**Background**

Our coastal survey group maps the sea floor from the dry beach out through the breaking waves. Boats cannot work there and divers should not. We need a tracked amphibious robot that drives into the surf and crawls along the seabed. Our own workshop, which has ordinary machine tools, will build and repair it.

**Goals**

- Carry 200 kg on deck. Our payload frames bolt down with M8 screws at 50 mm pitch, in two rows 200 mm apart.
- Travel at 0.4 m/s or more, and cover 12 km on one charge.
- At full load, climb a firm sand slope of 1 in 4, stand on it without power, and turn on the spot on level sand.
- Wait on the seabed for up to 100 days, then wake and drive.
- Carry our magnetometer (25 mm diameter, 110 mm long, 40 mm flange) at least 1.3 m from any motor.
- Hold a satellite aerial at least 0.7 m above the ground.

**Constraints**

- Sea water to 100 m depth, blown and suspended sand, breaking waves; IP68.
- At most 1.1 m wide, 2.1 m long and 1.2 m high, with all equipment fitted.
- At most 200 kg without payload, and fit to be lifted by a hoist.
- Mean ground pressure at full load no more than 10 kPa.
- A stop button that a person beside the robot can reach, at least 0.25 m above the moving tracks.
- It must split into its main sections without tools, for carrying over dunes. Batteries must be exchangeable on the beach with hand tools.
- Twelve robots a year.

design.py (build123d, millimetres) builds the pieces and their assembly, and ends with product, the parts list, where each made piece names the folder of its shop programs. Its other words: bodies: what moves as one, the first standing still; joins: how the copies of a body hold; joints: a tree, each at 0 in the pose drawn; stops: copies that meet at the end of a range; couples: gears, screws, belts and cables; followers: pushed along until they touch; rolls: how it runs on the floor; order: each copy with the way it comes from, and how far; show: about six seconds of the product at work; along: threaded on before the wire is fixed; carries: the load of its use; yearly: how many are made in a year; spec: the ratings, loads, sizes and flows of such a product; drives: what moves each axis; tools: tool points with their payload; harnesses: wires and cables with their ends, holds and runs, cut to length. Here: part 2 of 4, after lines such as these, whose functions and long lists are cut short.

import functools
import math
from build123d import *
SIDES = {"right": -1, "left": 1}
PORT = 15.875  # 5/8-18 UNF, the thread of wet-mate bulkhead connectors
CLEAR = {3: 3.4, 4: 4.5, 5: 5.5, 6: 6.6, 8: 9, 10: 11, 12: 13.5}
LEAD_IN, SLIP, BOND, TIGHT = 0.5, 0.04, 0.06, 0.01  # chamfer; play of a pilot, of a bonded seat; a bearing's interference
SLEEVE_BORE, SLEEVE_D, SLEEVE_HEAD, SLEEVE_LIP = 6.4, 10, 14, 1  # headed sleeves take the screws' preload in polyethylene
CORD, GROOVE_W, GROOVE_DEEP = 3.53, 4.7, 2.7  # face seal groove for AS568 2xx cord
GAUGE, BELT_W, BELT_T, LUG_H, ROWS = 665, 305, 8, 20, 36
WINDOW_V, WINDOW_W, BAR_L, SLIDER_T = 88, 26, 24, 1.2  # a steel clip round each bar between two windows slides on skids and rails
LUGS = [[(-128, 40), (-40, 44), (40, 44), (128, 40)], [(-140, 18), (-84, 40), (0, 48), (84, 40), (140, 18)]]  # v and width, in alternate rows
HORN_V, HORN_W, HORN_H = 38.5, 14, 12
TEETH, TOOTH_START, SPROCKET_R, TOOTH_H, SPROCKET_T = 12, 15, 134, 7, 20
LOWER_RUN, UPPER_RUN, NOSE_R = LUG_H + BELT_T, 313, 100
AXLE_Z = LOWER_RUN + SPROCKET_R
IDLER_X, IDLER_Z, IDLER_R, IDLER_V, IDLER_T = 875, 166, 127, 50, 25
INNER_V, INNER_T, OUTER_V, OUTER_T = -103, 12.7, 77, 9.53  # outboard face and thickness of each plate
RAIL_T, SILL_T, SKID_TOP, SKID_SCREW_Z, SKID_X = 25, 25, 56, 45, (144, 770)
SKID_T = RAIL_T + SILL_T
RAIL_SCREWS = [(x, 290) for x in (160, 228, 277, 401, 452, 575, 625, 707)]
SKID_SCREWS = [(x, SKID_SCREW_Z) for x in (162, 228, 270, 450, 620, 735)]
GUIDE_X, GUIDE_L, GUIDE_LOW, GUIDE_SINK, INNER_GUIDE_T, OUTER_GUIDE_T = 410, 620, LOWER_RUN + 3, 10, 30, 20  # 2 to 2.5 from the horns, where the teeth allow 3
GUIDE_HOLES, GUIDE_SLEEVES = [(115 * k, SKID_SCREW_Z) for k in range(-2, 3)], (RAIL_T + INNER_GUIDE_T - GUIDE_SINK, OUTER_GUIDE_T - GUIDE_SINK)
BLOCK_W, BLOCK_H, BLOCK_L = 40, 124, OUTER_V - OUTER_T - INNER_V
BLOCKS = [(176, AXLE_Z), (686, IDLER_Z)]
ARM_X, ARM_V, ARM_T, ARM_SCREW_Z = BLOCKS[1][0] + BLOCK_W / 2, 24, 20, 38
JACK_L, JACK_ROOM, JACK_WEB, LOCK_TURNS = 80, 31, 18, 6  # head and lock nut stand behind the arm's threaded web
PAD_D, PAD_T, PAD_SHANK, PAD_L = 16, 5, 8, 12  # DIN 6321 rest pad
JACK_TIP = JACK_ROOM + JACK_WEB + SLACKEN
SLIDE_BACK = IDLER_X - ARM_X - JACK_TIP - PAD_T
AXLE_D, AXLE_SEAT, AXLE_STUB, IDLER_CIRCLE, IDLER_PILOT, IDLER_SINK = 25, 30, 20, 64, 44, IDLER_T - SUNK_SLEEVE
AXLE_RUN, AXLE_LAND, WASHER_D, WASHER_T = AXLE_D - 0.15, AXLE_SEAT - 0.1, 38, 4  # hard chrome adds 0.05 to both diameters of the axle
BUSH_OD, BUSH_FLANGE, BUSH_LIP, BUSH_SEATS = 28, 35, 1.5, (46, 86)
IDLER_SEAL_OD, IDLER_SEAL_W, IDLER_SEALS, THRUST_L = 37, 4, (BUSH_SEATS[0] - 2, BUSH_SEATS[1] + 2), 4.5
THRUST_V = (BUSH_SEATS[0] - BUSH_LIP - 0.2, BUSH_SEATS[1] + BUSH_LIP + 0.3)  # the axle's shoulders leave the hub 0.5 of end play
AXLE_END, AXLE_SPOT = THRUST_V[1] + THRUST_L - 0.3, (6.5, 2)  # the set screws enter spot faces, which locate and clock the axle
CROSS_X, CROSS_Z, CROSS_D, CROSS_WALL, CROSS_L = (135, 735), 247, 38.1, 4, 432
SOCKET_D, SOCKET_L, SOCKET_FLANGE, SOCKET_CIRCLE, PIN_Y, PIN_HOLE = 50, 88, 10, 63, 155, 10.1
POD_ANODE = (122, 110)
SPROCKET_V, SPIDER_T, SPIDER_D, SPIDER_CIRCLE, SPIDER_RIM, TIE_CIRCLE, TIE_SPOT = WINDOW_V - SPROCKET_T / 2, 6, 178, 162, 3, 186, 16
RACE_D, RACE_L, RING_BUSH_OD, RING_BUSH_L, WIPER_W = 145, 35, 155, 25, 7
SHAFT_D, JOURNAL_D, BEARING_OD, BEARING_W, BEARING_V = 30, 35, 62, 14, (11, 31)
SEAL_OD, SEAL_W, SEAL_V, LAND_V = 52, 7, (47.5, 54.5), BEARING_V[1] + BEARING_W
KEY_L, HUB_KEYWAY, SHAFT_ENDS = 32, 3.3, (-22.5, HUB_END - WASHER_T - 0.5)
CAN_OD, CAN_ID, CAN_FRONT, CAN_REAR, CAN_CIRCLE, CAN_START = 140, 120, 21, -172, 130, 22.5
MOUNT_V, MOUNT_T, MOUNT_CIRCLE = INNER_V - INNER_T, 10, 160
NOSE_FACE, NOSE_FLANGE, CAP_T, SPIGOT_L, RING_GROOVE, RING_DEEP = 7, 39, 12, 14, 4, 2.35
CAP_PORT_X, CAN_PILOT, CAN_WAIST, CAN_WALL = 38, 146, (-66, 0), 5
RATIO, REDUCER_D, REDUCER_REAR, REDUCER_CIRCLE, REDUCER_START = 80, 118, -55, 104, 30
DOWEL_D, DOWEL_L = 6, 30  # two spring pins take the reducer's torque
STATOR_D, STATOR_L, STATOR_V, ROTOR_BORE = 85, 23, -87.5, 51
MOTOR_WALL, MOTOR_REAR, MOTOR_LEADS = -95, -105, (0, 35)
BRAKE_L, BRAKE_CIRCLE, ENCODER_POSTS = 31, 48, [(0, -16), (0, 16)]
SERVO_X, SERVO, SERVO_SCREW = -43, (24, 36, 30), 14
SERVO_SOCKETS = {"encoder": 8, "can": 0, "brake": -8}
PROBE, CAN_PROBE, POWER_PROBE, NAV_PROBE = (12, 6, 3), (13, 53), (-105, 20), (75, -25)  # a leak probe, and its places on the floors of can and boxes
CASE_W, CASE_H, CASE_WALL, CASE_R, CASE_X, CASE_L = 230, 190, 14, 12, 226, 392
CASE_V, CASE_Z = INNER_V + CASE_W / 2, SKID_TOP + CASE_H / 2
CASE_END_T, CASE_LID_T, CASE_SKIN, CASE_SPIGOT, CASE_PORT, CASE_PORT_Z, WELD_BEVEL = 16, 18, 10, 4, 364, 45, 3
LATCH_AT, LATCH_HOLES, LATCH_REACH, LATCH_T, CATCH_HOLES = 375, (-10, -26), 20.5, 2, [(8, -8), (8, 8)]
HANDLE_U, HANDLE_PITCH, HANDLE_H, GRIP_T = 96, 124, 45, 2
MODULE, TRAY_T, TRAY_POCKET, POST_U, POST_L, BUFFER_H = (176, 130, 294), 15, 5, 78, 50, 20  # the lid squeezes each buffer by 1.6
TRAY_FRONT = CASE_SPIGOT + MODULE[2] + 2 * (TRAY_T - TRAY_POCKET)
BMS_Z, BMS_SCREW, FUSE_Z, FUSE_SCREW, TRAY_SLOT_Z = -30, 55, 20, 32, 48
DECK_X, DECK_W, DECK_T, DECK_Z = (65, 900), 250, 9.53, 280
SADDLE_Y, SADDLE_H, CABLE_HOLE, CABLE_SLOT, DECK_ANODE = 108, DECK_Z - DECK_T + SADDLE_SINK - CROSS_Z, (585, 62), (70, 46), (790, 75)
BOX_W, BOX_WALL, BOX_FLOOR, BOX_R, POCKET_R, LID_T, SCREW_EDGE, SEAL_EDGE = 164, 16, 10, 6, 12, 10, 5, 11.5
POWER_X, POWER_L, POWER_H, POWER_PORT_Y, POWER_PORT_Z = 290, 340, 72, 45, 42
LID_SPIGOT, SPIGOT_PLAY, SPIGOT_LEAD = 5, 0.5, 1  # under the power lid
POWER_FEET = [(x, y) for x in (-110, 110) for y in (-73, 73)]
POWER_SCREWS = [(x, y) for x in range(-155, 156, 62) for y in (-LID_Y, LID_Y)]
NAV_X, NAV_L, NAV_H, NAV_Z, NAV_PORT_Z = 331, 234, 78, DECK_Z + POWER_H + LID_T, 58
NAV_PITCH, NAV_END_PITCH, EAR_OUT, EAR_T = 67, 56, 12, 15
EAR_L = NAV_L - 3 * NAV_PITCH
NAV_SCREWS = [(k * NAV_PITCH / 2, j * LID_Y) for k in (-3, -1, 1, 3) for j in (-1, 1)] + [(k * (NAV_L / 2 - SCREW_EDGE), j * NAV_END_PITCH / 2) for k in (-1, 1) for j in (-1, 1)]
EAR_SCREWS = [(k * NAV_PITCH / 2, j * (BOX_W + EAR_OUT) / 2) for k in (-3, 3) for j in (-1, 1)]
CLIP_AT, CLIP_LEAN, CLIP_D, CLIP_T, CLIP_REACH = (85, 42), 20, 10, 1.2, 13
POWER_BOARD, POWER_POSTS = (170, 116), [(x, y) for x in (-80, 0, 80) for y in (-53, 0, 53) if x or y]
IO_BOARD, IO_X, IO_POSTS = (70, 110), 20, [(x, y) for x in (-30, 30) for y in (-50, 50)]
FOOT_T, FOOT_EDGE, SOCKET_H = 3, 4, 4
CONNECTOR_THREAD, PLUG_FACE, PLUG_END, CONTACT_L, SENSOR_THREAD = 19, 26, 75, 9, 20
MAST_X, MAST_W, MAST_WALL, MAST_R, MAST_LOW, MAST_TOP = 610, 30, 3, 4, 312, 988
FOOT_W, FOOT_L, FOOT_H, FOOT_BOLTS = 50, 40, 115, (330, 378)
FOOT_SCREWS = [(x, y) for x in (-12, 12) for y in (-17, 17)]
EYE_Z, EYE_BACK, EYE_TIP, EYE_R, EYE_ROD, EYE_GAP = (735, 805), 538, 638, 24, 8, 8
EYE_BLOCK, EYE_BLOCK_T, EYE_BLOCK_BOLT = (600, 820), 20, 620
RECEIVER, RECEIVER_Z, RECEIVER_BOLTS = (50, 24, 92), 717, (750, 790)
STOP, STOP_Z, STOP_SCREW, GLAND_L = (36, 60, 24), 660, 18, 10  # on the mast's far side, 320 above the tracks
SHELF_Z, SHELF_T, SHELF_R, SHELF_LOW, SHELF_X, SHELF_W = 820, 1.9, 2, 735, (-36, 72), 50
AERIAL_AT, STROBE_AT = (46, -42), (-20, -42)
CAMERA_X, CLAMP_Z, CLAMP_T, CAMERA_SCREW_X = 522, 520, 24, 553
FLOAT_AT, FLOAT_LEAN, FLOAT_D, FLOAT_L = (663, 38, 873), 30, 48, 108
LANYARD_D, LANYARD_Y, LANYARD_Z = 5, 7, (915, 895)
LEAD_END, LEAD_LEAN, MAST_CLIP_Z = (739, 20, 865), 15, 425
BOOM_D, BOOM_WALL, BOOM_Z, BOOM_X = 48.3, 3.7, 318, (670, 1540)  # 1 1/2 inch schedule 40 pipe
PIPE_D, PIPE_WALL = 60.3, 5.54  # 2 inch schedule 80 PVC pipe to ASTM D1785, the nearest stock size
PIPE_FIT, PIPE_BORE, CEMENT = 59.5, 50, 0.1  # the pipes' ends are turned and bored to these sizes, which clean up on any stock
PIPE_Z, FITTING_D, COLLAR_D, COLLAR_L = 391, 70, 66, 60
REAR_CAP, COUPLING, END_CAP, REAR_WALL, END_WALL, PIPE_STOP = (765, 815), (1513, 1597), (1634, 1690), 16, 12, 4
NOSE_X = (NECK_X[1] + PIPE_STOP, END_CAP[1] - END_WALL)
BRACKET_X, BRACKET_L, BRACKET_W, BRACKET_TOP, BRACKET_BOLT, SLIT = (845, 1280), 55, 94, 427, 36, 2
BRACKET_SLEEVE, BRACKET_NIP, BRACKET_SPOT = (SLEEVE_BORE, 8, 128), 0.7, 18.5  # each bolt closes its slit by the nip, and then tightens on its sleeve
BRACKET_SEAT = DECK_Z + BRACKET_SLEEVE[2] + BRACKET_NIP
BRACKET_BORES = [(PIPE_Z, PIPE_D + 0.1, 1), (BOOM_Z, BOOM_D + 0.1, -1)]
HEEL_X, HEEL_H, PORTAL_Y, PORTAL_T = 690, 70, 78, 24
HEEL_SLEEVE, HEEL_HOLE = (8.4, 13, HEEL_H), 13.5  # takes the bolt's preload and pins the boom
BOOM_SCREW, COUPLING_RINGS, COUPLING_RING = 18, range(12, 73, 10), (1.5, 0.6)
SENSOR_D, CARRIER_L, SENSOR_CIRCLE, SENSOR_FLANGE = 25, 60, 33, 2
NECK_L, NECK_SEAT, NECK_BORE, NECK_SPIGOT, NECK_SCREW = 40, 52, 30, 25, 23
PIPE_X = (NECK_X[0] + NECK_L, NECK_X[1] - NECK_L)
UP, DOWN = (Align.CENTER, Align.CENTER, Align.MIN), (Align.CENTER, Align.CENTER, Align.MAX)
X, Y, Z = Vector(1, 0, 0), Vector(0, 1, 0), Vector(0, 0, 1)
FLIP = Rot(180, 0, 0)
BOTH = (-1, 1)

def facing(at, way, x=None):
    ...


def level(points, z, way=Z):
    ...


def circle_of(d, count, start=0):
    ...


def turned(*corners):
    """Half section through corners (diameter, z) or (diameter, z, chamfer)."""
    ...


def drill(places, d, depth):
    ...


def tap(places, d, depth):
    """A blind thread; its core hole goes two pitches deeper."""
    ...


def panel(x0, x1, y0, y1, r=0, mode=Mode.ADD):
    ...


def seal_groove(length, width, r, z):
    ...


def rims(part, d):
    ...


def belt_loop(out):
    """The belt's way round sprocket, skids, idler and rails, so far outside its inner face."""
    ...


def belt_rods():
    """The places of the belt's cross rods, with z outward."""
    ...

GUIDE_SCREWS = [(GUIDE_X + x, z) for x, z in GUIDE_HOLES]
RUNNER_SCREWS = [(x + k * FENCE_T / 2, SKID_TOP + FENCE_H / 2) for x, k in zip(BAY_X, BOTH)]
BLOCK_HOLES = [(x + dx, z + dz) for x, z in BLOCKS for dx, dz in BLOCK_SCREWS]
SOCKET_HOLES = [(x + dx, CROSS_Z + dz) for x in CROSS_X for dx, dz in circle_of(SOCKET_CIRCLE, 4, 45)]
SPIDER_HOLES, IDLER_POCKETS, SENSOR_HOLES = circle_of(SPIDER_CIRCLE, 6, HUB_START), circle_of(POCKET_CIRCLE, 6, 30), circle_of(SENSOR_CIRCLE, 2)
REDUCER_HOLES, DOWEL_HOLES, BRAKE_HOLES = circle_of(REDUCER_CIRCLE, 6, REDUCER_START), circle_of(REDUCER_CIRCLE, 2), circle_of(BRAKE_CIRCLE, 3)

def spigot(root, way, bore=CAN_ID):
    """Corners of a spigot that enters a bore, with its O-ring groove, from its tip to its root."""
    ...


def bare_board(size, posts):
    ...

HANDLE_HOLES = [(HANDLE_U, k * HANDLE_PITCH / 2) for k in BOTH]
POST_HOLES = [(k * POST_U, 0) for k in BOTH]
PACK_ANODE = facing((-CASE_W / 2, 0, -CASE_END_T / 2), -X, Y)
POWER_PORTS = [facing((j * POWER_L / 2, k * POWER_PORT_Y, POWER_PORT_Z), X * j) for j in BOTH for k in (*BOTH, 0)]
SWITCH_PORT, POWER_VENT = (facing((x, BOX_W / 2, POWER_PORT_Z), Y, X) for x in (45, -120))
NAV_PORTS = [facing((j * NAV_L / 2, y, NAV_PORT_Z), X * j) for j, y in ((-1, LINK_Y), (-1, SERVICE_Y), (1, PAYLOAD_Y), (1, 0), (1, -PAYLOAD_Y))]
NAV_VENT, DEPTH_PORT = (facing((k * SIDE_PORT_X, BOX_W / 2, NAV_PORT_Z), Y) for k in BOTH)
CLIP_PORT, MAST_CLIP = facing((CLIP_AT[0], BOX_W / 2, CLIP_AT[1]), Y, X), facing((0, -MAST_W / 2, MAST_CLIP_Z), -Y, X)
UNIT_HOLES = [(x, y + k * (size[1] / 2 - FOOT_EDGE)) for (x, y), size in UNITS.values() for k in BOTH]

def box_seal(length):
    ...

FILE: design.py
def housing(length, height, screws, depth):
    """A pocketed block with a face seal groove and the threads for its lid."""
    with BuildPart() as box:
        with BuildSketch():
            RectangleRounded(length, BOX_W, BOX_R)
        extrude(amount=height)
        with BuildSketch(Plane.XY.offset(BOX_FLOOR)):
            RectangleRounded(length - 2 * BOX_WALL, BOX_W - 2 * BOX_WALL, POCKET_R)
        extrude(amount=height, mode=Mode.SUBTRACT)
        extrude(seal_groove(*box_seal(length), height), -GROOVE_DEEP, mode=Mode.SUBTRACT)
        tap(level(screws, height), 4, depth)
    return box.part


def eared(length, middle):
    """A box's outline with the four ears that hold the deck box."""
    with BuildSketch() as outline:
        Rectangle(length, BOX_W)
        with Locations(*[(middle + x, y) for x, y in EAR_SCREWS]):
            Rectangle(EAR_L, EAR_OUT)
        fillet([p for p in outline.vertices() if abs(p.X) < length / 2 - 1 and abs(p.Y) < BOX_W / 2 + 1], 5)
        fillet([p for p in outline.vertices() if abs(p.X) > length / 2 - 1 or abs(p.Y) > BOX_W / 2 + EAR_OUT - 1], BOX_R)
    return outline.sketch


def make_power_box():
    shell = housing(POWER_L, POWER_H, POWER_SCREWS, 14)
    with BuildPart() as box:
        add(shell)
        drill(POWER_PORTS + [SWITCH_PORT, POWER_VENT], PORT, BOX_WALL)
        tap(level(POWER_FEET, 0, -Z), 6, 16)
        tap(level(POWER_POSTS, BOX_FLOOR), 3, 6)
    return box.part


def make_deck_box():
    shell = housing(NAV_L, NAV_H, NAV_SCREWS, 7.5)  # the threads end above the ports
    with BuildPart() as box:
        add(shell)
        with BuildSketch():
            add(eared(NAV_L, 0))
            Rectangle(NAV_L - BOX_WALL, BOX_W - BOX_WALL, mode=Mode.SUBTRACT)
        extrude(amount=EAR_T)
        drill(level(EAR_SCREWS, EAR_T), CLEAR[4], EAR_T)
        drill(NAV_PORTS + [NAV_VENT], PORT, BOX_WALL)
        drill([DEPTH_PORT], 10, BOX_WALL)
        tap([CLIP_PORT], 4, 9)
        tap(level(UNIT_HOLES + [(IO_X + x, y) for x, y in IO_POSTS], BOX_FLOOR), 3, 6)
    return box.part


def make_power_lid():
    with BuildPart() as lid:
        extrude(eared(POWER_L, NAV_X - POWER_X), LID_T)
        with BuildSketch():  # the spigot stiffens the lid, so that the sea's pressure does not pry its screws
            RectangleRounded(POWER_L - 2 * (BOX_WALL + SPIGOT_PLAY), BOX_W - 2 * (BOX_WALL + SPIGOT_PLAY), POCKET_R)
        extrude(amount=-LID_SPIGOT)
        chamfer(lid.edges().group_by(Axis.Z)[0], SPIGOT_LEAD)
        with Locations(*level(POWER_SCREWS, LID_T)):
            CounterBoreHole(CLEAR[4] / 2, 3.75, 4.5)
        drill(level([(x + NAV_X - POWER_X, y) for x, y in EAR_SCREWS], LID_T), 4, LID_T)  # the deck box's threads lie outside the seal
    return lid.part


def make_deck_box_lid():
    with BuildPart() as lid:
        with BuildSketch():
            RectangleRounded(NAV_L, BOX_W, BOX_R)
        extrude(amount=LID_T)
        drill(level(NAV_SCREWS, LID_T), CLEAR[4], LID_T)
        chamfer(lid.faces().sort_by(Axis.Z)[-1].outer_wire().edges(), 1)
    return lid.part


def make_power_board():
    return bare_board(POWER_BOARD, POWER_POSTS)


def make_interface_board():
    return bare_board(IO_BOARD, IO_POSTS)


# ---------------------------------------------------------------- mast: on its axis, with heights from the ground

def make_mast():
    with BuildPart() as mast:
        with BuildSketch(Plane.XY.offset(MAST_LOW)):
            RectangleRounded(MAST_W, MAST_W, MAST_R)
            RectangleRounded(MAST_W - 2 * MAST_WALL, MAST_W - 2 * MAST_WALL, MAST_R - MAST_WALL, mode=Mode.SUBTRACT)
        extrude(amount=MAST_TOP - MAST_LOW)
        for heights, way, d in ((FOOT_BOLTS, Y, CLEAR[8]), (RECEIVER_BOLTS, Y, CLEAR[6]), ([STOP_Z + k * STOP_SCREW for k in BOTH], Y, CLEAR[4]), ([MAST_CLIP_Z], Y, CLEAR[4]),
                                (EYE_Z, X, CLEAR[EYE_ROD]), ([EYE_BLOCK_BOLT], X, CLEAR[6])):
            drill([facing(way * MAST_W / 2 + Z * z, way) for z in heights], d, MAST_W)
        drill([facing((MAST_W / 2, LANYARD_Y, z), X) for z in LANYARD_Z], CLEAR[LANYARD_D], MAST_WALL)
    return mast.part


def make_mast_foot():
    with BuildPart() as foot:
        with BuildSketch(Plane.YZ):
            panel(-FOOT_W / 2, FOOT_W / 2, 0, FOOT_H)
            panel(-MAST_W / 2 - 0.15, MAST_W / 2 + 0.15, MAST_LOW - DECK_Z - 10, 2 * FOOT_H, 10, Mode.SUBTRACT)  # the mast drains below its end
        extrude(amount=FOOT_L / 2, both=True)
        chamfer(foot.edges().filter_by(Axis.X).group_by(Axis.Z)[-1], 1)
        drill([facing((0, FOOT_W / 2, z - DECK_Z), Y) for z in FOOT_BOLTS], CLEAR[8], FOOT_W)
        tap(level(FOOT_SCREWS, 0, -Z), 6, 16)
    return foot.part


def make_eye_block():
    with BuildPart() as block:
        with BuildSketch(Plane.YZ):
            panel(-MAST_W / 2, MAST_W / 2, *EYE_BLOCK, 5)
        extrude(amount=-EYE_BLOCK_T)
        with BuildSketch(Plane.YZ):  # a nose fills the eye, so that the buoy's line passes but no hoist hook
            panel(-MAST_W / 2, MAST_W / 2, EYE_Z[0] + EYE_ROD / 2 + EYE_GAP, EYE_Z[1] - EYE_ROD / 2 - EYE_GAP, 5)
        extrude(amount=EYE_BACK + EYE_ROD / 2 + EYE_GAP - (MAST_X - MAST_W / 2))
        drill([facing(Z * z, X) for z in EYE_Z], CLEAR[EYE_ROD], EYE_BLOCK_T)
        drill([facing(Z * EYE_BLOCK_BOLT, X)], CLEAR[6], EYE_BLOCK_T)
    return block.part


def make_tether_eye():  # for the radio buoy's light line; the robot is towed and lifted by the eyes on its deck
    leg, span = EYE_TIP - EYE_BACK, EYE_Z[1] - EYE_Z[0]
    with BuildPart() as eye:
        with BuildLine():
            FilletPolyline((0, 0, 0), (-leg, 0, 0), (-leg, 0, span), (0, 0, span), radius=EYE_R)
        with BuildSketch(Plane.YZ):
            Circle(EYE_ROD / 2)
        sweep()
    return eye.part


def make_aerial_shelf():
    near, t, bend = -MAST_W / 2, SHELF_T, SHELF_R + SHELF_T
    with BuildPart() as shelf:
        with BuildSketch(Plane.YZ) as section:
            Polygon((near, SHELF_LOW), (near, SHELF_Z), (near - 12, SHELF_Z), (near - 12, SHELF_Z - t), (near - t, SHELF_Z - t), (near - t, SHELF_LOW), align=None)
            fillet(section.vertices().sort_by_distance((near - t, SHELF_Z - t))[0], SHELF_R)
            fillet(section.vertices().sort_by_distance((near, SHELF_Z))[0], bend)
        extrude(amount=MAST_W / 2, both=True)
        with BuildSketch(Plane.XY.offset(SHELF_Z)):
            panel(*SHELF_X, near - SHELF_W, near - bend - t, 5)
        extrude(amount=-t)
        drill([facing((0, near, z), Y) for z in RECEIVER_BOLTS], CLEAR[6], t)
        drill(level([AERIAL_AT, STROBE_AT], SHELF_Z), CLEAR[5], t)
    return shelf.part


def make_camera_clamp():
    arm = CAMERA_SCREW_X - MAST_X
    with BuildPart() as clamp:
        with BuildSketch() as outline:
            panel(-24, 27, -22, 22)
            panel(arm - 10, 0, -9, 9)
            fillet(outline.vertices(), 5)
            RectangleRounded(MAST_W + 0.3, MAST_W + 0.3, MAST_R, mode=Mode.SUBTRACT)
        extrude(amount=CLAMP_T)
        drill([Pos(arm, 0, CLAMP_T)], CLEAR[5], CLAMP_T)
        drill([facing((27, 0, CLAMP_T / 2), X)], 6, 27)
    return clamp.part


# ---------------------------------------------------------------- boom

def pipe(d, wall, ends):
    with BuildPart() as tube:
        with BuildSketch():
            Circle(d / 2)
            Circle(d / 2 - wall, mode=Mode.SUBTRACT)
        extrude(amount=ends[1] - ends[0])
    return tube.part


def make_boom_tube():
    stock, length = pipe(BOOM_D, BOOM_WALL, BOOM_X), BOOM_X[1] - BOOM_X[0]
    with BuildPart() as tube:
        add(stock)
        drill([facing((0, BOOM_D, HEEL_X - BOOM_X[0]), Y)], HEEL_HOLE, 2 * BOOM_D)
        drill([facing((-BOOM_D, 0, length - BOOM_SCREW), -X)], 5, BOOM_D)
        drill([facing((0, -BOOM_D, length - 40), -Y)], CLEAR[8], BOOM_D)  # it floods and drains here
    return tube.part


def make_sensor_pipe():
    stock, length = pipe(PIPE_D, PIPE_WALL, PIPE_X), PIPE_X[1] - PIPE_X[0]
    with BuildPart() as tube:
        add(stock)
        drill([FLIP, Pos(0, 0, length)], PIPE_BORE, NECK_SPIGOT + 1)  # for the necks
    return tube.part


def make_nose_pipe():  # turned where coupling and cap are cemented on, and bored for the sensor's carrier
    length, low, high = (x - NOSE_X[0] for x in (NOSE_X[1], COUPLING[1], END_CAP[0]))
    bore = PIPE_D - 2 * PIPE_WALL
    with BuildPart() as tube:
        revolve(turned((PIPE_BORE, 0, LEAD_IN), (PIPE_FIT, 0, 1), (PIPE_FIT, low), (PIPE_D, low), (PIPE_D, high), (PIPE_FIT, high), (PIPE_FIT, length, 1),
                       (bore, length), (bore, CARRIER_L), (PIPE_BORE, CARRIER_L)), Axis.Z)
    return tube.part


def make_pipe_collar():  # bears on the rear bracket when the nose strikes something
    bore = PIPE_D + 0.3  # the mouth of an ASTM D2467 socket, which takes the pipe as it comes
    with BuildPart() as collar:
        revolve(turned((bore, 0, LEAD_IN), (COLLAR_D, 0), (COLLAR_D, COLLAR_L, 1), (bore, COLLAR_L)), Axis.Z)
    return collar.part


def make_pipe_neck():  # cemented into each end of the pipe, and no thicker, so that it passes the brackets
    root, plug = NECK_L - SPIGOT_L, PIPE_BORE - CEMENT
    with BuildPart() as neck:
        revolve(turned((NECK_BORE, NECK_L), *spigot(root, 1, NECK_SEAT), (PIPE_FIT, root, LEAD_IN), (PIPE_FIT, 0), (plug, 0), (plug, -NECK_SPIGOT, 1), (NECK_BORE, -NECK_SPIGOT)), Axis.Z)
        tap([facing((PIPE_FIT / 2, 0, NECK_L - NECK_SCREW), X)], 4, 9)
    return neck.part


def make_pipe_coupling():
    length, bore, (width, depth) = COUPLING[1] - COUPLING[0], PIPE_FIT + CEMENT, COUPLING_RING
    low, high, stop = (length - PIPE_STOP) / 2, (length + PIPE_STOP) / 2, 42
    with BuildPart() as coupling:
        revolve(turned((bore, 0, 1), (FITTING_D, 0, 1), (FITTING_D, length, 1), (bore, length, 1), (bore, high), (stop, high), (stop, low),
                       (NECK_SEAT, low), (NECK_SEAT, low - SPIGOT_L, 1), (bore, low - SPIGOT_L)), Axis.Z)
        with BuildSketch(*[Plane.XY.offset(z - width / 2) for z in COUPLING_RINGS]):
            Circle(FITTING_D)
            Circle(FITTING_D / 2 - depth, mode=Mode.SUBTRACT)
        extrude(amount=width, mode=Mode.SUBTRACT)
        drill([facing((FITTING_D / 2, 0, low - NECK_SCREW), X)], CLEAR[4], FITTING_D / 2)
    return coupling.part


def make_end_cap():
    length, bore = END_CAP[1] - END_CAP[0], PIPE_FIT + CEMENT
    with BuildPart() as cap:
        revolve(turned((0, 0), (FITTING_D, 0, 4), (FITTING_D, length, 1), (bore, length, 1), (bore, END_WALL), (0, END_WALL)), Axis.Z)
        drill([Pos(0, 0, END_WALL)], PORT, END_WALL)  # for the vacuum test plug
    return cap.part


def make_rear_cap():
    length, bore, step = REAR_CAP[1] - REAR_CAP[0], PIPE_FIT + 0.1, REAR_WALL + SPIGOT_L
    with BuildPart() as cap:
        revolve(turned((0, 0), (FITTING_D, 0, 4), (FITTING_D, length, 1), (bore, length, 1), (bore, step), (NECK_SEAT, step, 1), (NECK_SEAT, REAR_WALL), (0, REAR_WALL)), Axis.Z)
        drill([Pos(0, 0, REAR_WALL)], PORT, REAR_WALL)
        drill([facing((FITTING_D / 2, 0, REAR_WALL + NECK_SCREW), X)], CLEAR[4], FITTING_D / 2)
    return cap.part


def make_sensor_carrier():
    outside, bore = PIPE_BORE - CEMENT, SENSOR_D + 0.1
    with BuildPart() as carrier:
        revolve(turned((bore, 0), (outside, 0), (outside, CARRIER_L, 1), (bore, CARRIER_L, 1)), Axis.Z)
        tap(level(SENSOR_HOLES, 0, -Z), 3, 10)
    return carrier.part


def bracket_blank():
    with BuildPart() as bracket:
        with BuildSketch(Plane.YZ):
            panel(-BRACKET_W / 2, BRACKET_W / 2, DECK_Z, BRACKET_TOP, 2)
            for z, d, side in BRACKET_BORES:
                with Locations((0, z)):
                    Circle(d / 2, mode=Mode.SUBTRACT)
        extrude(amount=BRACKET_L / 2, both=True)
        chamfer([rim for z, d, side in BRACKET_BORES for rim in rims(bracket, d)], 1)
        with Locations(*level([(0, k * BRACKET_BOLT) for k in BOTH], BRACKET_TOP)):
            CounterBoreHole(BRACKET_SLEEVE[1] / 2 + 0.1, BRACKET_SPOT / 2, BRACKET_TOP - BRACKET_SEAT, BRACKET_TOP)
    return bracket.part


def make_tube_bracket():
    blank = bracket_blank()
    with BuildPart() as bracket:
        add(blank)
        with Locations(*[(0, side * BRACKET_W / 2, z) for z, d, side in BRACKET_BORES]):  # each bolt draws one slit shut
            Box(BRACKET_L, BRACKET_W, SLIT, mode=Mode.SUBTRACT)
    return bracket.part


def make_boom_heel():
    with BuildPart() as heel:
        with BuildSketch(Plane.YZ):
            panel(-34, 34, 0, HEEL_H, 5)
            with Locations((0, BOOM_Z - DECK_Z)):
                Circle(BOOM_D / 2 + 0.15, mode=Mode.SUBTRACT)
        extrude(amount=12.5, both=True)
        chamfer(rims(heel, BOOM_D + 0.3), 1)
        drill([Pos(0, 0, HEEL_H)], HEEL_HOLE, HEEL_H)
    return heel.part


def make_portal_post():
    height = BRACKET_TOP - DECK_Z
    with BuildPart() as post:
        Box(PORTAL_T, PORTAL_T, height, align=UP)
        tap([facing(Z * height, Z), facing((0, 0, 0), -Z)], 8, 21)
    return post.part


def make_portal_bar():
    with BuildPart() as bar:
        Box(PORTAL_T, 2 * PORTAL_Y + PORTAL_T, PORTAL_T, align=UP)
        drill(level([(0, k * PORTAL_Y) for k in BOTH], PORTAL_T), CLEAR[8], PORTAL_T)
    return bar.part


# ---------------------------------------------------------------- bought parts

def lug_row(lugs):
    """A rib over one of the belt's cross rods, with its lugs, its two bars between the windows and its guide horns."""
    with BuildPart() as row:
        with BuildSketch(Plane.YZ):
            panel(1 - BELT_W / 2, BELT_W / 2 - 1, -2, 5)
            for v, width in lugs:
                with Locations((v, LUG_H / 2)):
                    Trapezoid(width, LUG_H, 78)
        extrude(amount=12, both=True)
        with BuildSketch(Plane.XZ):
            Polygon((-11, -2), (11, -2), (8, LUG_H - 3), (5, LUG_H), (-5, LUG_H), (-8, LUG_H - 3), align=None)
        extrude(amount=BELT_W, both=True, mode=Mode.INTERSECT)
        with GridLocations(0, 2 * WINDOW_V, 1, 2):
            Box(BAR_L, WINDOW_W + 2, BELT_T, align=DOWN)
        with BuildSketch(*[Plane.XZ.offset(k * WINDOW_V) for k in BOTH]):  # the belt comes with a stainless slide clip crimped round each bar, drawn as one with it
            panel(-BAR_L / 2 - SLIDER_T, BAR_L / 2 + SLIDER_T, -BELT_T - SLIDER_T, SLIDER_T, 1.5)
        extrude(amount=(WINDOW_W - 1) / 2, both=True)
        with BuildSketch() as horns:
            with GridLocations(0, 2 * HORN_V, 1, 2):
                Rectangle(20, HORN_W)
            chamfer(horns.vertices(), 4)
        extrude(amount=-BELT_T - HORN_H)
    return row.part


def make_track_belt():
    band, rows, rods = Face(belt_loop(BELT_T), [belt_loop(0)]), [lug_row(lugs) for lugs in LUGS], belt_rods()
    with BuildPart() as belt:
        extrude(band, BELT_W / 2, both=True)
        with Locations(*[(0, 0, k * WINDOW_V) for k in BOTH]):
            Box(3 * IDLER_X, 3 * UPPER_RUN, WINDOW_W, mode=Mode.SUBTRACT)
        for k, row in enumerate(rows):
            with Locations(*[p * Pos(0, 0, BELT_T / 2) for p in rods[k::2]]):
                add(row)
    return belt.part


KEY_SIZE = {"ISO4762": {3: 2.5, 4: 3, 5: 4, 6: 5, 8: 6}, "ISO7380": {3: 2, 4: 2.5, 5: 3, 6: 4, 8: 5, 10: 6}, "ISO10642": {6: 4}, "ISO4026": {6: 3}}
HEAD_D = {"ISO4762": {3: 5.5, 4: 7, 5: 8.5, 6: 10, 8: 13}, "ISO7380": {3: 5.7, 4: 7.6, 5: 9.5, 6: 10.5, 8: 14, 10: 17.5}}
NUT = {4: (7, 3.2, 5), 6: (10, 5.2, 7), 8: (13, 6.8, 9.2), 12: (18, 10.8, 10.8)}  # across flats, height of the hexagon, height in all


def hexagon(flats, z):
    with BuildSketch(Plane.XY.offset(z)) as section:
        RegularPolygon(flats / 2, 6, major_radius=False)
    return section.sketch


@functools.cache
def make_screw(standard, d, length):
    with BuildPart() as screw:
        Cylinder(d / 2, length, align=DOWN)
        if standard == "ISO4017":
            extrude(hexagon(NUT[d][0], 0), 0.625 * d)
        elif standard == "ISO4762":
            Cylinder(HEAD_D[standard][d] / 2, d, align=UP)
        elif standard == "ISO7380":
            Cylinder(HEAD_D[standard][d] / 2, 0.55 * d, align=UP)
            fillet(screw.edges().sort_by(Axis.Z)[-1], 0.45 * d)
        elif standard == "ISO10642":
            Cone(d / 2, 1.12 * d, 0.62 * d, align=DOWN)
        if standard in KEY_SIZE:
            extrude(hexagon(KEY_SIZE[standard][d], screw.part.bounding_box().max.Z), -0.4 * d, mode=Mode.SUBTRACT)
    return screw.part


def make_nut(d):
    flats, body, height = NUT[d]
    with BuildPart() as nut:
        extrude(hexagon(flats, 0), body)
        Cylinder(0.45 * flats, height, align=UP)
        Hole(d / 2)
    return nut.part


def make_ring(bore, outside, width, edge=0.1):
    """A washer, a spacer or a bearing's ring."""
    with BuildPart() as ring:
        revolve(turned((bore, 0, edge), (outside, 0, edge), (outside, width, edge), (bore, width, edge)), Axis.Z)
    return ring.part


def make_sleeve(length, headed=True):
    with BuildPart() as sleeve:
        Cylinder(SLEEVE_D / 2, length, align=UP)
        if headed:
            with Locations((0, 0, length)):
                Cylinder(SLEEVE_HEAD / 2, SLEEVE_LIP, align=UP)
        Hole(SLEEVE_BORE / 2)
    return sleeve.part


def make_dowel(d, length):
    with BuildPart() as pin:
        Cylinder(d / 2, length, align=UP)
        chamfer(pin.edges().filter_by(GeomType.CIRCLE), d / 10)
    return pin.part


def make_rest_pad():
    with BuildPart() as pad:
        revolve(turned((0, -PAD_L), (PAD_SHANK, -PAD_L, 1), (PAD_SHANK, 0), (PAD_D, 0), (PAD_D, PAD_T, LEAD_IN), (0, PAD_T)), Axis.Z)
    return pad.part


def make_reducer_pin():
    with BuildPart() as pin:
        Cylinder(DOWEL_D / 2, DOWEL_L, align=DOWN)
        chamfer(pin.edges().filter_by(GeomType.CIRCLE), 1.3, 0.6)
        Hole(DOWEL_D / 2 - 1.2)
        with Locations((0, -DOWEL_D / 2, 0)):
            Box(0.72, DOWEL_D, DOWEL_L, align=DOWN, mode=Mode.SUBTRACT)
    return pin.part


def make_cell_buffer():
    with BuildPart() as buffer:
        revolve(turned((0, -10), (6, -10, LEAD_IN), (6, 0), (20, 0), (20, BUFFER_H, 1), (0, BUFFER_H)), Axis.Z)
    return buffer.part


def make_deck_grommet():
    with BuildPart() as grommet:
        for more, z, height, mode in ((10, 0, 2, Mode.ADD), (0, 0, -DECK_T, Mode.ADD), (10, -DECK_T, -2, Mode.ADD), (-4, 2, -DECK_T - 4, Mode.SUBTRACT)):  # lip, neck, lip, opening
            with BuildSketch(Plane.XY.offset(z)):
                SlotOverall(CABLE_SLOT[0] + more, CABLE_SLOT[1] + more)
            extrude(amount=height, mode=mode)
    return grommet.part


def make_boom_plug():
    bore = BOOM_D - 2 * BOOM_WALL
    with BuildPart() as plug:  # its ribs are drawn as one plain band
        revolve(turned((0, 0), (bore - 4, 0), (bore - 4, -26), (bore + 0.06, -26, 1), (bore + 0.06, 0), (BOOM_D, 0), (BOOM_D, 4, 2), (0, 4)), Axis.Z)
        drill([facing((-BOOM_D, 0, -BOOM_SCREW), -X)], CLEAR[5], BOOM_D)
    return plug.part


def make_key(width, height, length, square_end=False):
    with BuildPart() as key:
        with BuildSketch():
            SlotOverall(length, width)
            if square_end:
                panel(0, length / 2, -width / 2, width / 2)
        extrude(amount=height)
    return key.part


def make_standoff(d, flats, length, stud):
    with BuildPart() as post:
        extrude(hexagon(flats, 0), length)
        Cylinder(d / 2, stud, align=DOWN)
        drill([Pos(0, 0, length)], d, 1.8 * d)
    return post.part


def make_bore_ring(bore):
    with BuildPart() as ring:
        Torus(bore / 2 - 1, 1.5)
    return ring.part


def make_drum_wiper():
    with BuildPart() as wiper:
        revolve(turned((RACE_D + 2, 0), (RING_BUSH_OD, 0, LEAD_IN), (RING_BUSH_OD, WIPER_W), (RACE_D + 6, WIPER_W), (RACE_D + 6, 4), (RACE_D + 2, WIPER_W),
                       (RACE_D, WIPER_W), (RACE_D, WIPER_W - 1), (RACE_D + 2, 3)), Axis.Z)
    return wiper.part


def make_leak_probe():
    with BuildPart() as probe:
        Box(*PROBE, align=UP)
    return probe.part


def make_pack_anode():
    with BuildPart() as anode:
        with BuildSketch():
            SlotOverall(70, 14)
        extrude(amount=10)
        Hole(CLEAR[6] / 2)
    return anode.part


def make_folding_grip():
    hinge, reach, half, rod = HANDLE_U - 22, 41, HANDLE_PITCH / 2 - 10, 8
    with BuildPart() as grip:  # plate and sprung bail are drawn folded, as one
        with BuildSketch():
            panel(hinge - 6, HANDLE_U + 8, -half - 18, half + 18, 3)
        extrude(amount=GRIP_T)
        with Locations((hinge, 0, GRIP_T + 4.5)):
            Cylinder(6, 70, rotation=(90, 0, 0))
        with BuildLine(Plane.XY.offset(GRIP_T + 4.5)) as bail:
            FilletPolyline((hinge, 20), (hinge, half), (hinge + reach, half), (hinge + reach, -half), (hinge, -half), (hinge, -20), radius=10)
        with BuildSketch(Plane(bail.wire() @ 0, z_dir=bail.wire() % 0)):
            Circle(rod / 2)
        sweep()
        drill(level(HANDLE_HOLES, GRIP_T), CLEAR[6], GRIP_T)
    return grip.part


def make_lifting_eye():
    with BuildPart() as eye:  # DIN 580 M12
        revolve(turned((0, -20.5), (12, -20.5, 1), (12, 0), (30, 0), (30, 4.5), (7, 10), (0, 10)), Axis.Z)
        with Locations((0, 0, 27.5)):
            Torus(21, 6, rotation=(90, 0, 0))
    return eye.part


def make_face_ring(length, width, r):
    hug = GROOVE_W - CORD + 0.2  # outside pressure keeps it on the groove's inner wall
    with BuildSketch() as way:
        RectangleRounded(length - hug, width - hug, r - hug / 2)
    with BuildPart() as ring:
        with BuildSketch(Plane(way.wire() @ 0, z_dir=way.wire() % 0)):
            Circle(CORD / 2)
        sweep(path=way.wire())
    return ring.part


def make_shaft_seal():
    with BuildPart() as seal:
        revolve(turned((38, 0), (SEAL_OD, 0, 0.6), (SEAL_OD, SEAL_W, 0.6), (47, SEAL_W), (47, 2), (40, 2), (40, 6.5), (38, 6.5), (JOURNAL_D, 5.2), (JOURNAL_D, 4.8), (38, 2)), Axis.Z)
    return seal.part


def make_idler_bush():
    with BuildPart() as bush:
        revolve(turned((AXLE_D, -15), (BUSH_OD, -15, LEAD_IN), (BUSH_OD, 0), (BUSH_FLANGE, 0), (BUSH_FLANGE, BUSH_LIP), (AXLE_D, BUSH_LIP, LEAD_IN)), Axis.Z)
    return bush.part


def make_idler_seal():
    with BuildPart() as seal:
        revolve(turned((32, 0), (IDLER_SEAL_OD, 0, 0.3), (IDLER_SEAL_OD, IDLER_SEAL_W), (35.5, IDLER_SEAL_W), (35.5, 1.5), (33.5, 1.5), (32, IDLER_SEAL_W),
                       (AXLE_LAND, 3.4), (AXLE_LAND, 3), (31.5, 1.8), (AXLE_LAND, 1), (AXLE_LAND, 0.6)), Axis.Z)
    return seal.part


def make_reducer_case():
    pilot, tip = BEARING_OD - SLIP, BEARING_V[0] - 0.2  # the pilot leaves the shaft's bearings their end play
    with BuildPart() as case:
        revolve(turned((24, REDUCER_REAR - 2), (STATOR_D, REDUCER_REAR - 2, LEAD_IN), (STATOR_D, REDUCER_REAR), (REDUCER_D, REDUCER_REAR, 1), (REDUCER_D, NOSE_FACE, 1), (pilot, NOSE_FACE),
                       (pilot, tip, LEAD_IN), (56, tip), (56, NOSE_FACE), (48, NOSE_FACE), (48, 0), (92, 0), (92, -47), (24, -47)), Axis.Z)
        drill(level(REDUCER_HOLES, NOSE_FACE), CLEAR[6], NOSE_FACE - REDUCER_REAR)
        drill(level(DOWEL_HOLES, NOSE_FACE), DOWEL_D, DOWEL_L / 2 + 2)
    return case.part

def make_reducer_carrier():
    with BuildPart() as carrier:
        revolve(turned((0, -29.9), (30, -29.9), (30, -46.9), (90, -46.9), (90, -0.1), (47.9, -0.1), (47.9, 8), (SHAFT_D, 8, LEAD_IN), (SHAFT_D, -24), (0, -24)), Axis.Z)
        with Locations((0, 0, -24)):
            Box(SHAFT_D + 2 * HUB_KEYWAY, 8, KEY_L, align=UP, mode=Mode.SUBTRACT)
    return carrier.part


def make_reducer_sun():
    with BuildPart() as sun:
        revolve(turned((0, -36), (12, -36), (12, REDUCER_REAR - 1, LEAD_IN), (23.9, REDUCER_REAR - 1), (23.9, -46.9), (28, -46.9), (28, -30), (0, -30)), Axis.Z)
        with Locations((3.9, 0, -36)):
            Box(7.8, 4, 20, align=DOWN, mode=Mode.SUBTRACT)
    return sun.part


def make_motor_stator():
    with BuildPart() as stator:
        revolve(turned((63, 0), (65.6, 0), (65.6, -5.5, 1.5), (80, -5.5, 1.5), (80, 0), (STATOR_D, 0, LEAD_IN), (STATOR_D, STATOR_L), (80, STATOR_L), (80, STATOR_L + 5.5, 1.5),
                       (65.6, STATOR_L + 5.5, 1.5), (65.6, STATOR_L), (63, STATOR_L)), Axis.Z)
        with Locations((*MOTOR_LEADS, -4)):  # the leads' potted outlet passes the housing's wall
            Cylinder(5, STATOR_V - MOTOR_REAR - 4, align=DOWN)
        with PolarLocations(31.5, 18):
            Box(2.4, 1.2, STATOR_L, align=UP, mode=Mode.SUBTRACT)
    return stator.part


def make_motor_rotor():
    with BuildPart() as rotor:
        revolve(turned((ROTOR_BORE, -2, LEAD_IN), (61.8, -2), (61.8, STATOR_L + 2), (ROTOR_BORE, STATOR_L + 2)), Axis.Z)
        with PolarLocations(30.9, 20):
            Box(6, 0.5, 3 * STATOR_L, mode=Mode.SUBTRACT)
    return rotor.part


def make_brake_body():
    with BuildPart() as brake:
        revolve(turned((20, 0), (56, 0), (56, -BRAKE_L, 1), (12, -BRAKE_L), (12, -15), (20, -15), (20, -8.1), (42, -8.1), (42, -2.9), (20, -2.9)), Axis.Z)
        drill(level(BRAKE_HOLES, 0), 3.2, BRAKE_L)
        drill(level(ENCODER_POSTS, -BRAKE_L, -Z), 3, 6)
    return brake.part


def make_brake_disc():
    with BuildPart() as disc:
        revolve(turned((10, -2), (18, -2), (18, -3), (40, -3), (40, -8), (18, -8), (18, -14), (10, -14)), Axis.Z)
        with Locations((3.2, 0, 0)):
            Box(6.4, 3, 15, align=DOWN, mode=Mode.SUBTRACT)
    return disc.part


def make_encoder_magnet():
    with BuildPart() as magnet:
        Cylinder(3, 2.5, align=UP)
    return magnet.part


def make_servo_drive():
    with BuildPart() as drive:
        Box(*SERVO, align=DOWN)
        with Locations(*[(x, 0, -SERVO[2]) for x in SERVO_SOCKETS.values()]):
            Box(5, 10, 2, align=DOWN)
        with Locations((5, 0, -18)):  # the sockets of motor and supply
            Box(10, SERVO[1] + 2, 22)
        drill(level([(0, k * SERVO_SCREW) for k in BOTH], 0), CLEAR[3], SERVO[2])
    return drive.part


def make_cell_module():
    with BuildPart() as module:
        with BuildSketch():
            RectangleRounded(*MODULE[:2], 7)
        extrude(amount=MODULE[2])
        with BuildSketch(*[Plane.XY.offset(10.5 + 17 * k) for k in range(17)]):  # sixteen cells between two end plates
            Rectangle(MODULE[0] + 2, MODULE[1] + 2)
            Rectangle(MODULE[0] - 8, MODULE[1] - 8, mode=Mode.SUBTRACT)
        extrude(amount=1, mode=Mode.SUBTRACT)
        drill(level(POST_HOLES, MODULE[2]), 6, 10)
    return module.part


def make_unit(size, sockets, socket=(5, 10)):
    """A cased electronic unit with a foot at each end and its sockets on top."""
    with BuildPart() as unit:
        Box(size[0], size[1], FOOT_T, align=UP)
        Box(size[0], size[1] - 4 * FOOT_EDGE, size[2], align=UP)
        with Locations(*level(sockets, size[2])):
            Box(*socket, SOCKET_H, align=UP)
        drill(level([(0, k * (size[1] / 2 - FOOT_EDGE)) for k in BOTH], FOOT_T), CLEAR[4] if socket[0] > 5 else CLEAR[3], FOOT_T)
    return unit.part


def make_toggle_latch():
    with BuildPart() as latch:  # base, lever, safety catch and threaded bail are drawn shut, as one
        with BuildSketch(Plane.XZ):
            Polygon((-33, 0), (5, 0), (5, 10), (2, 13), (-30, 11), (-38, 13), (-38, 11.5), (-33, 9.5), align=None)
        extrude(amount=9, both=True)
        with BuildSketch(Plane.XY.offset(4.5)):
            panel(-5, LATCH_REACH + 3, -14, 14, 4.5)
            panel(-2, LATCH_REACH, -11, 11, 1.5, Mode.SUBTRACT)
        extrude(amount=3)
        with Locations(*[(x, 0, 14) for x in LATCH_HOLES]):
            CounterBoreHole(CLEAR[4] / 2, 4.5, 14 - LATCH_T)
    return latch.part


def make_catch_plate():
    with BuildPart() as catch:
        with BuildSketch():
            panel(-LATCH_T, 12.4, -14, 14, 1.5)
        extrude(amount=LATCH_T)
        with BuildSketch(Plane.XZ):
            Polygon((-LATCH_T, 0), (0, 0), (0, 8), (2, 9.5), (1, 11), (-LATCH_T, 9), align=None)
        extrude(amount=9, both=True)
        drill(level(CATCH_HOLES, LATCH_T), CLEAR[4], LATCH_T)
    return catch.part


# Contact patterns, as diameter and places; no pattern enters another, or itself when turned
POWER_INSERT = [(3.2, [(0, -3.2), (0, 3.2)]), (1.2, [(4.6, -1.5), (4.6, 1.5)])]
SIGNAL_INSERT, NETWORK_INSERT = [(1.2, circle_of(10, 9)[1:])], [(1.2, circle_of(5, 5)[1:])]


def contacts(insert, z, way, pins):
    for d, points in insert:
        with Locations(*level(points, z, way)):
            Cylinder(d / 2, CONTACT_L, align=UP if pins else DOWN, mode=Mode.ADD if pins else Mode.SUBTRACT)


def make_bulkhead_connector(insert, pins):
    with BuildPart() as socket:
        revolve(turned((0, -CONNECTOR_THREAD), (PORT, -CONNECTOR_THREAD, 1), (PORT, 0), (24, 0), (24, 12), (27, 12), (27, PLUG_FACE), (14, PLUG_FACE), (14, 15), (0, 15)), Axis.Z)
        extrude(hexagon(25, 0), 8)
        contacts(insert, 15, Z, pins)
    return socket.part


def make_plug(insert, pins, boot=True):
    tail = [(20, 56), (14, PLUG_END), (0, PLUG_END)] if boot else [(20, 54, 1), (0, 54)]
    with BuildPart() as plug:
        revolve(turned((0, 16), (14, 16, 1), (14, PLUG_FACE), (25, PLUG_FACE), (25, 48), (20, 48), *tail), Axis.Z)
        contacts(insert, 16, -Z, pins)
    return plug.part


def make_locking_sleeve():
    with BuildPart() as sleeve:
        revolve(turned((27, 14), (35, 14, 1), (35, 52, 3), (21, 52), (21, 48), (27, 48)), Axis.Z)
        with Locations((0, 0, 24)), PolarLocations(17.5, 8):
            Box(3, 4, 30, align=UP, mode=Mode.SUBTRACT)
    return sleeve.part


def make_fitting(d, thread, flats, top, height):
    """A wall fitting with its own face seal: vent plug, breather, pressure sensor or switch."""
    with BuildPart() as fitting:
        Cylinder(d / 2, thread, align=DOWN)
        extrude(hexagon(flats, 0), 7)
        Cylinder(top / 2, height, align=UP)
        chamfer(fitting.edges().sort_by(Axis.Z)[-1], 1)
    return fitting.part


def make_main_switch():
    body = make_fitting(PORT, CONNECTOR_THREAD, 24, 22, 14)
    with BuildPart() as switch:
        add(body)
        with BuildSketch(Plane.XY.offset(12)):
            SlotOverall(40, 10)
        extrude(amount=18)
    return switch.part


def make_stop_switch():
    with BuildPart() as switch:
        Box(*STOP, align=UP)
        fillet(switch.edges().filter_by(Axis.Z), 4)
        with Locations((0, 0, STOP[2] / 2)):
            Cylinder(5, STOP[1] + 2 * GLAND_L, rotation=(90, 0, 0))
        drill([Pos(0, 0, STOP[2])], 16, 10)
        drill(level([(0, k * STOP_SCREW) for k in BOTH], 0, -Z), 4, 12)
    return switch.part


def make_stop_button():
    with BuildPart() as button:
        revolve(turned((0, -5), (16, -5), (16, 8), (40, 8, 1), (40, 20), (0, 20)), Axis.Z)
        fillet(button.edges().sort_by(Axis.Z)[-1], 7)
    return button.part


def make_lock_pin():
    with BuildPart() as pin:
        revolve(turned((0, -SOCKET_D - 10), (10, -SOCKET_D - 10, 1.5), (10, 0), (14, 0), (14, 3), (8, 3), (8, 21), (0, 21)), Axis.Z)
        with BuildSketch(Plane.XY.offset(2.5)):
            SlotOverall(40, 15)
        extrude(amount=15)
        with Locations(*[(k * 4.1, 0, -SOCKET_D - 1.6) for k in BOTH]):
            Sphere(1.9)
    return pin.part


def make_cable_clip():
    r = CLIP_D / 2 + CLIP_T
    with BuildPart() as clip:
        with BuildSketch(Plane.XZ):
            panel(-CLIP_REACH, 5, 0, 2 * CLIP_T)
            with Locations((-CLIP_REACH, r)):
                Circle(r)
                Circle(CLIP_D / 2, mode=Mode.SUBTRACT)
        extrude(amount=5, both=True)
        drill([Pos(0, 0, 2 * CLIP_T)], CLEAR[4], 2 * CLIP_T)
    return clip.part


def make_mast_unit(size, low):
    with BuildPart() as unit:
        Box(*size, align=UP)
        fillet(unit.edges().filter_by(Axis.Z), 3)
        Cylinder(5, GLAND_L, align=DOWN)
        drill([facing((0, size[1] / 2, z - low), Y) for z in RECEIVER_BOLTS], CLEAR[6], size[1])
    return unit.part


def make_puck(d, height):
    with BuildPart() as puck:
        Cylinder(d / 2, height, align=UP)
        fillet(puck.edges().sort_by(Axis.Z)[-1], 5)
        drill([FLIP], 5, 8)
    return puck.part


def make_camera():
    lug = CAMERA_SCREW_X - CAMERA_X
    with BuildPart() as camera:
        with Locations((0, 0, 11)):
            Box(32, 71, 56)
        fillet(camera.edges(), 5)
        with BuildSketch(Plane.YZ.offset(-16)):
            panel(0, 30, 4, 34, 5)  # lens window
        extrude(amount=-6)
        with BuildSketch(Plane.YZ.offset(-16)):
            panel(-29, -4, -10, 16, 2)  # screen
        extrude(amount=0.6, mode=Mode.SUBTRACT)
        with Locations((0, -16, 39)):
            Cylinder(6, 3)
        with BuildSketch():
            panel(10, lug + 9, -9, 9, 4)
        extrude(amount=-8)
        drill([Pos(lug, 0, 0)], 5, 8)
        drill([facing((-22, 15, 19), -X)], 20, 1)
    return camera.part


def make_thumb_screw():
    with BuildPart() as screw:
        revolve(turned((0, -28), (6, -28, LEAD_IN), (6, 0), (16, 0, 1), (16, 10, 2), (0, 10)), Axis.Z)
    return screw.part


def make_lead_plug():
    with BuildPart() as plug:
        revolve(turned((0, 0), (9, 0), (14, 14), (14, 40, 1), (0, 40)), Axis.Z)
    return plug.part


def make_float():
    with BuildPart() as body:
        Cylinder(FLOAT_D / 2, FLOAT_L, align=UP)
        fillet(body.edges().filter_by(GeomType.CIRCLE), 10)
        drill([Pos(0, 0, FLOAT_L)], CLEAR[LANYARD_D], FLOAT_L)
    return body.part


def make_lanyard():
    inside, outside, (high, low) = MAST_X + 6, MAST_X + 23, LANYARD_Z
    knot = Vector(outside, LANYARD_Y, (high + low) / 2)
    with BuildLine() as loop:  # tied through two holes in the mast
        FilletPolyline(*[(x, LANYARD_Y, z) for x, z in ((inside, high), (outside, high), (outside, low), (inside, low))], radius=4.5, close=True)
    with BuildLine() as tail:
        FilletPolyline(knot + X * 3, knot + X * 12, *[(FLOAT * lift(z)).position for z in (-12, FLOAT_L + 12)], radius=4.5)
    with BuildPart() as cord:
        with Locations(knot):
            Sphere(LANYARD_D + 1)
        for edge in loop.wire().order_edges() + tail.wire().order_edges():
            with BuildSketch(Plane(edge @ 0, z_dir=edge % 0)):
                Circle(LANYARD_D / 2)
            sweep(path=edge)
        with Locations(FLOAT * FLIP, FLOAT * lift(FLOAT_L)):  # stopper knots
            Cylinder(LANYARD_D, 6, align=UP)
    return cord.part


def make_magnetometer():
    with BuildPart() as probe:
        revolve(turned((0, -SENSOR_FLANGE), (40, -SENSOR_FLANGE), (40, 0), (SENSOR_D, 0), (SENSOR_D, 110, 1), (0, 110)), Axis.Z)
        drill(level(SENSOR_HOLES, 0), CLEAR[3], SENSOR_FLANGE)
    return probe.part


# ---------------------------------------------------------------- places

def pod(s, x=0, v=0, z=0, way=1):
    """A place in a pod: x forward, z outboard, or inboard if way is -1."""
    return facing((x, s * (GAUGE / 2 + v), z), Y * s * way, X)


def pods(points, v, way=1):
    return [pod(s, x, v, z, way) for s in BOTH for x, z in points]


def upright(*middles):
    """Places of a flat piece that is drawn in side view."""
    return [facing((0, s * (GAUGE / 2 + v), 0), -Y, X) for s in BOTH for v in middles]


def within(frames, *places):
    return [frame * place for frame in frames for place in places]


def lift(z):
    return Pos(0, 0, z)


DRIVES = [pod(s, 0, 0, AXLE_Z) for s in BOTH]
WHEELS = [pod(s, IDLER_X, 0, IDLER_Z, way) for s in BOTH for way in (1, -1)]
ARMS = within(WHEELS, Pos(ARM_X - IDLER_X, 0, ARM_V))
INNER_SPROCKETS = within(DRIVES, lift(-SPROCKET_V) * FLIP * Rot(0, 0, 360 / TEETH))
CASES = [facing((CASE_X, s * (GAUGE / 2 + CASE_V), CASE_Z), X, Y * s) for s in BOTH]
PACKS = [facing(case.position, X, Y) for case in CASES]
PACK_FRONTS = within(PACKS, lift(TRAY_FRONT))
POSTS = within(PACK_FRONTS, *level(POST_HOLES, 0))
POWER, NAV = Pos(POWER_X, 0, DECK_Z), Pos(NAV_X, 0, NAV_Z)
MAST, UNDER_DECK = Pos(MAST_X, 0, 0), DECK_Z - DECK_T
RECEIVER_Y = -MAST_W / 2 - SHELF_T - RECEIVER[1] / 2
FLOAT = Pos(FLOAT_AT) * Rot(0, 180 - FLOAT_LEAN, 0)
LEAD_PLUG = Pos(LEAD_END) * Rot(0, 180 - LEAD_LEAN, 0)
CLIPS = [NAV * CLIP_PORT * Rot(0, 0, 90 + CLIP_LEAN), MAST * MAST_CLIP * Rot(0, 0, -90)]
BMS, FUSE = Pos(0, BMS_Z, 0) * Rot(0, 0, 90), Pos(0, FUSE_Z, 0) * Rot(0, 0, 90)
BMS_SIZE, FUSE_SIZE = (60, 2 * (BMS_SCREW + FOOT_EDGE), 12), (20, 2 * (FUSE_SCREW + FOOT_EDGE), 14)
BMS_SOCKETS = {"plus": (18, 38), "minus": (18, -38), "taps": (18, 0), "can": (-2, 0), "out": (-20, 0), "leak": (-20, 38)}
FUSE_SOCKETS = [(0, -18), (0, 18)]


def along_boom(x, z=PIPE_Z, way=1):
    return facing((x, 0, z), X * way, Y)


def case_ports(k):
    return [pod(s, CASE_X + CASE_PORT, INNER_V, CASE_Z + k * CASE_PORT_Z, -1) for s in BOTH]


def cap_ports(k):
    return within(DRIVES, Pos(k * CAP_PORT_X, 0, CAN_REAR - CAP_T) * FLIP)


def guides(v, way):
    return [facing((GUIDE_X, s * (GAUGE / 2 + v), 0), Y * s * way, X * -s * way) for s in BOTH]


# Each port's place, connector, plug and locking sleeve: 51 V, 12 V and Ethernet have their own contact patterns, and the live half has the sockets
POWER_OUT, POWER_IN = ("Bulkhead connector", "Cable plug", "Locking sleeve"), ("Power pin connector", "Power socket plug", "Locking sleeve")
SIGNAL_OUT, SIGNAL_IN = ("Signal socket connector", "Signal pin plug"), ("Signal pin connector", "Signal socket plug")
PORTS = {
    **{f"{side} drive": (place, *POWER_IN) for side, place in zip(SIDES, cap_ports(1))},
    **{f"{side} battery": (place, *POWER_OUT) for side, place in zip(SIDES, case_ports(1))},
    **{f"{side} drive feed": (POWER * place, *POWER_OUT) for side, place in zip(SIDES, POWER_PORTS)},
    **{f"{side} inlet": (POWER * place, *POWER_IN) for side, place in zip(SIDES, POWER_PORTS[3:])},
    "charge": (POWER * POWER_PORTS[2], "Power pin connector", "Charge cap", "Locking sleeve"),
    "power link": (POWER * POWER_PORTS[5], *SIGNAL_OUT, "Locking sleeve"),
    "service": (NAV * NAV_PORTS[1], "Network connector", "Dummy plug", "Red locking sleeve"),
    "mast": (NAV * NAV_PORTS[3], *SIGNAL_OUT, "Locking sleeve"),
    "buoy": (NAV * NAV_PORTS[4], "Network connector", "Network plug", "Locking sleeve"),
    "deck link": (NAV * NAV_PORTS[0], *SIGNAL_IN, "Red locking sleeve"),
    "payload": (NAV * NAV_PORTS[2], *SIGNAL_OUT, "Red locking sleeve"),
    "sensor": (along_boom(REAR_CAP[0], way=-1), *SIGNAL_IN, "Red locking sleeve"),
}
PORT_PIECES = {piece: [name for name, (place, *pieces) in PORTS.items() if piece in pieces] for entry in PORTS.values() for piece in entry[1:]}
LIDS = within(CASES, lift(CASE_L) * FLIP)
GRIPS = within(LIDS, lift(-CASE_LID_T) * FLIP)
BRACKET_BOLTS = level([(x, k * BRACKET_BOLT) for x in BRACKET_X for k in BOTH], BRACKET_SEAT)
BRACKET_NUTS = [facing((x, k * BRACKET_BOLT, z), -Z) for x, z in zip(BRACKET_X, (UNDER_DECK, DECK_Z)) for k in BOTH]
NECKS = [along_boom(x, way=way) for x, way in zip(PIPE_X, BOTH)]
STOP_PLACE = facing((MAST_X, MAST_W / 2, STOP_Z), Y, X)
ANODES = pods([POD_ANODE], MOUNT_V, -1) + [Pos(*DECK_ANODE, DECK_Z)] + within(CASES, PACK_ANODE)
BOARD_POSTS = within([POWER], *level(POWER_POSTS, BOX_FLOOR)) + within([NAV * Pos(IO_X, 0, 0)], *level(IO_POSTS, BOX_FLOOR))

PLACES = {
    "Inner plate": upright(INNER_V - INNER_T / 2),
    "Outer plate": upright(OUTER_V - OUTER_T / 2),
    "Top rail": upright(INNER_V + RAIL_T / 2, OUTER_V + RAIL_T / 2),
    "Inner skid": upright(INNER_V + RAIL_T / 2),
    "Outer skid": upright(OUTER_V + RAIL_T / 2),
    "Battery sill": upright(OUTER_V + RAIL_T + SILL_T / 2),
    "Inner guide": guides(INNER_V + RAIL_T, 1),
    "Outer guide": guides(OUTER_V - OUTER_T, -1),
    "Inner guide sleeve": pods(GUIDE_SCREWS, INNER_V),
    "Outer guide sleeve": pods(GUIDE_SCREWS, OUTER_V - OUTER_T, -1),
    "Inner guide screw": pods(GUIDE_SCREWS, INNER_V + GUIDE_SLEEVES[0] + SLEEVE_LIP),
    "Outer guide screw": pods(GUIDE_SCREWS, OUTER_V - OUTER_T - GUIDE_SLEEVES[1] - SLEEVE_LIP, -1),
    "Bay runner": [facing((x, s * GAUGE / 2, SKID_TOP), Z, X * s) for s in BOTH for x, z in RUNNER_SCREWS],
    "Inner runner screw": pods(RUNNER_SCREWS, MOUNT_V, -1),
    "Outer runner screw": pods(RUNNER_SCREWS, OUTER_V),
    "Cross block": pods(BLOCKS, 0),
    "Pod socket": pods([(CROSS_X[0], CROSS_Z)], MOUNT_V, -1),
    "Front socket": pods([(CROSS_X[1], CROSS_Z)], MOUNT_V, -1),
    "Track belt": upright(0),
    "Inner rail sleeve": pods(RAIL_SCREWS + SKID_SCREWS[-1:], INNER_V),
    "Outer rail sleeve": pods(RAIL_SCREWS, OUTER_V),
    "Skid sleeve": pods(SKID_SCREWS, OUTER_V),
    "Inner rail screw": pods(RAIL_SCREWS + SKID_SCREWS[-1:], INNER_V + RAIL_T + SLEEVE_LIP),
    "Outer rail screw": pods(RAIL_SCREWS, OUTER_V + RAIL_T + SLEEVE_LIP),
    "Skid screw": pods(SKID_SCREWS, OUTER_V + SKID_T + SLEEVE_LIP),
    "Inner block screw": pods(BLOCK_HOLES, MOUNT_V, -1),
    "Outer block screw": pods(BLOCK_HOLES, OUTER_V),
    "Socket screw": pods(SOCKET_HOLES, MOUNT_V - SOCKET_FLANGE, -1),
    "Anode": ANODES[:3],
    "Pack anode": ANODES[3:],
    "Anode screw": within(ANODES, lift(10)),

    "Idler arm": ARMS,
    "Arm screw": within(ARMS, *[facing((-BLOCK_W, k * ARM_SCREW_Z, 0), -X) for k in BOTH]),
    "Jack screw": within(ARMS, facing(X * (JACK_TIP - JACK_L), -X, Y)),
    "Jack nut": within(ARMS, facing(X * JACK_ROOM, -X, Y)),
    "Tension block": within(WHEELS, lift(ARM_V)),
    "Rest pad": within(WHEELS, facing((-SLIDE_BACK, 0, ARM_V), -X)),
    "Axle set screw": within(WHEELS, facing((AXLE_LAND / 2 - AXLE_SPOT[1] + 12, 0, ARM_V), X)),
    "Idler axle": WHEELS[::2],
    "Idler wheel": within(WHEELS, lift(IDLER_V)),
    "Idler hub": WHEELS,
    "Idler bush": within(WHEELS, lift(BUSH_SEATS[1]), lift(BUSH_SEATS[0]) * FLIP),
    "Idler seal": within(WHEELS, lift(IDLER_SEALS[1]), lift(IDLER_SEALS[0]) * FLIP),
    "Thrust ring": within(WHEELS, lift(THRUST_V[1])),
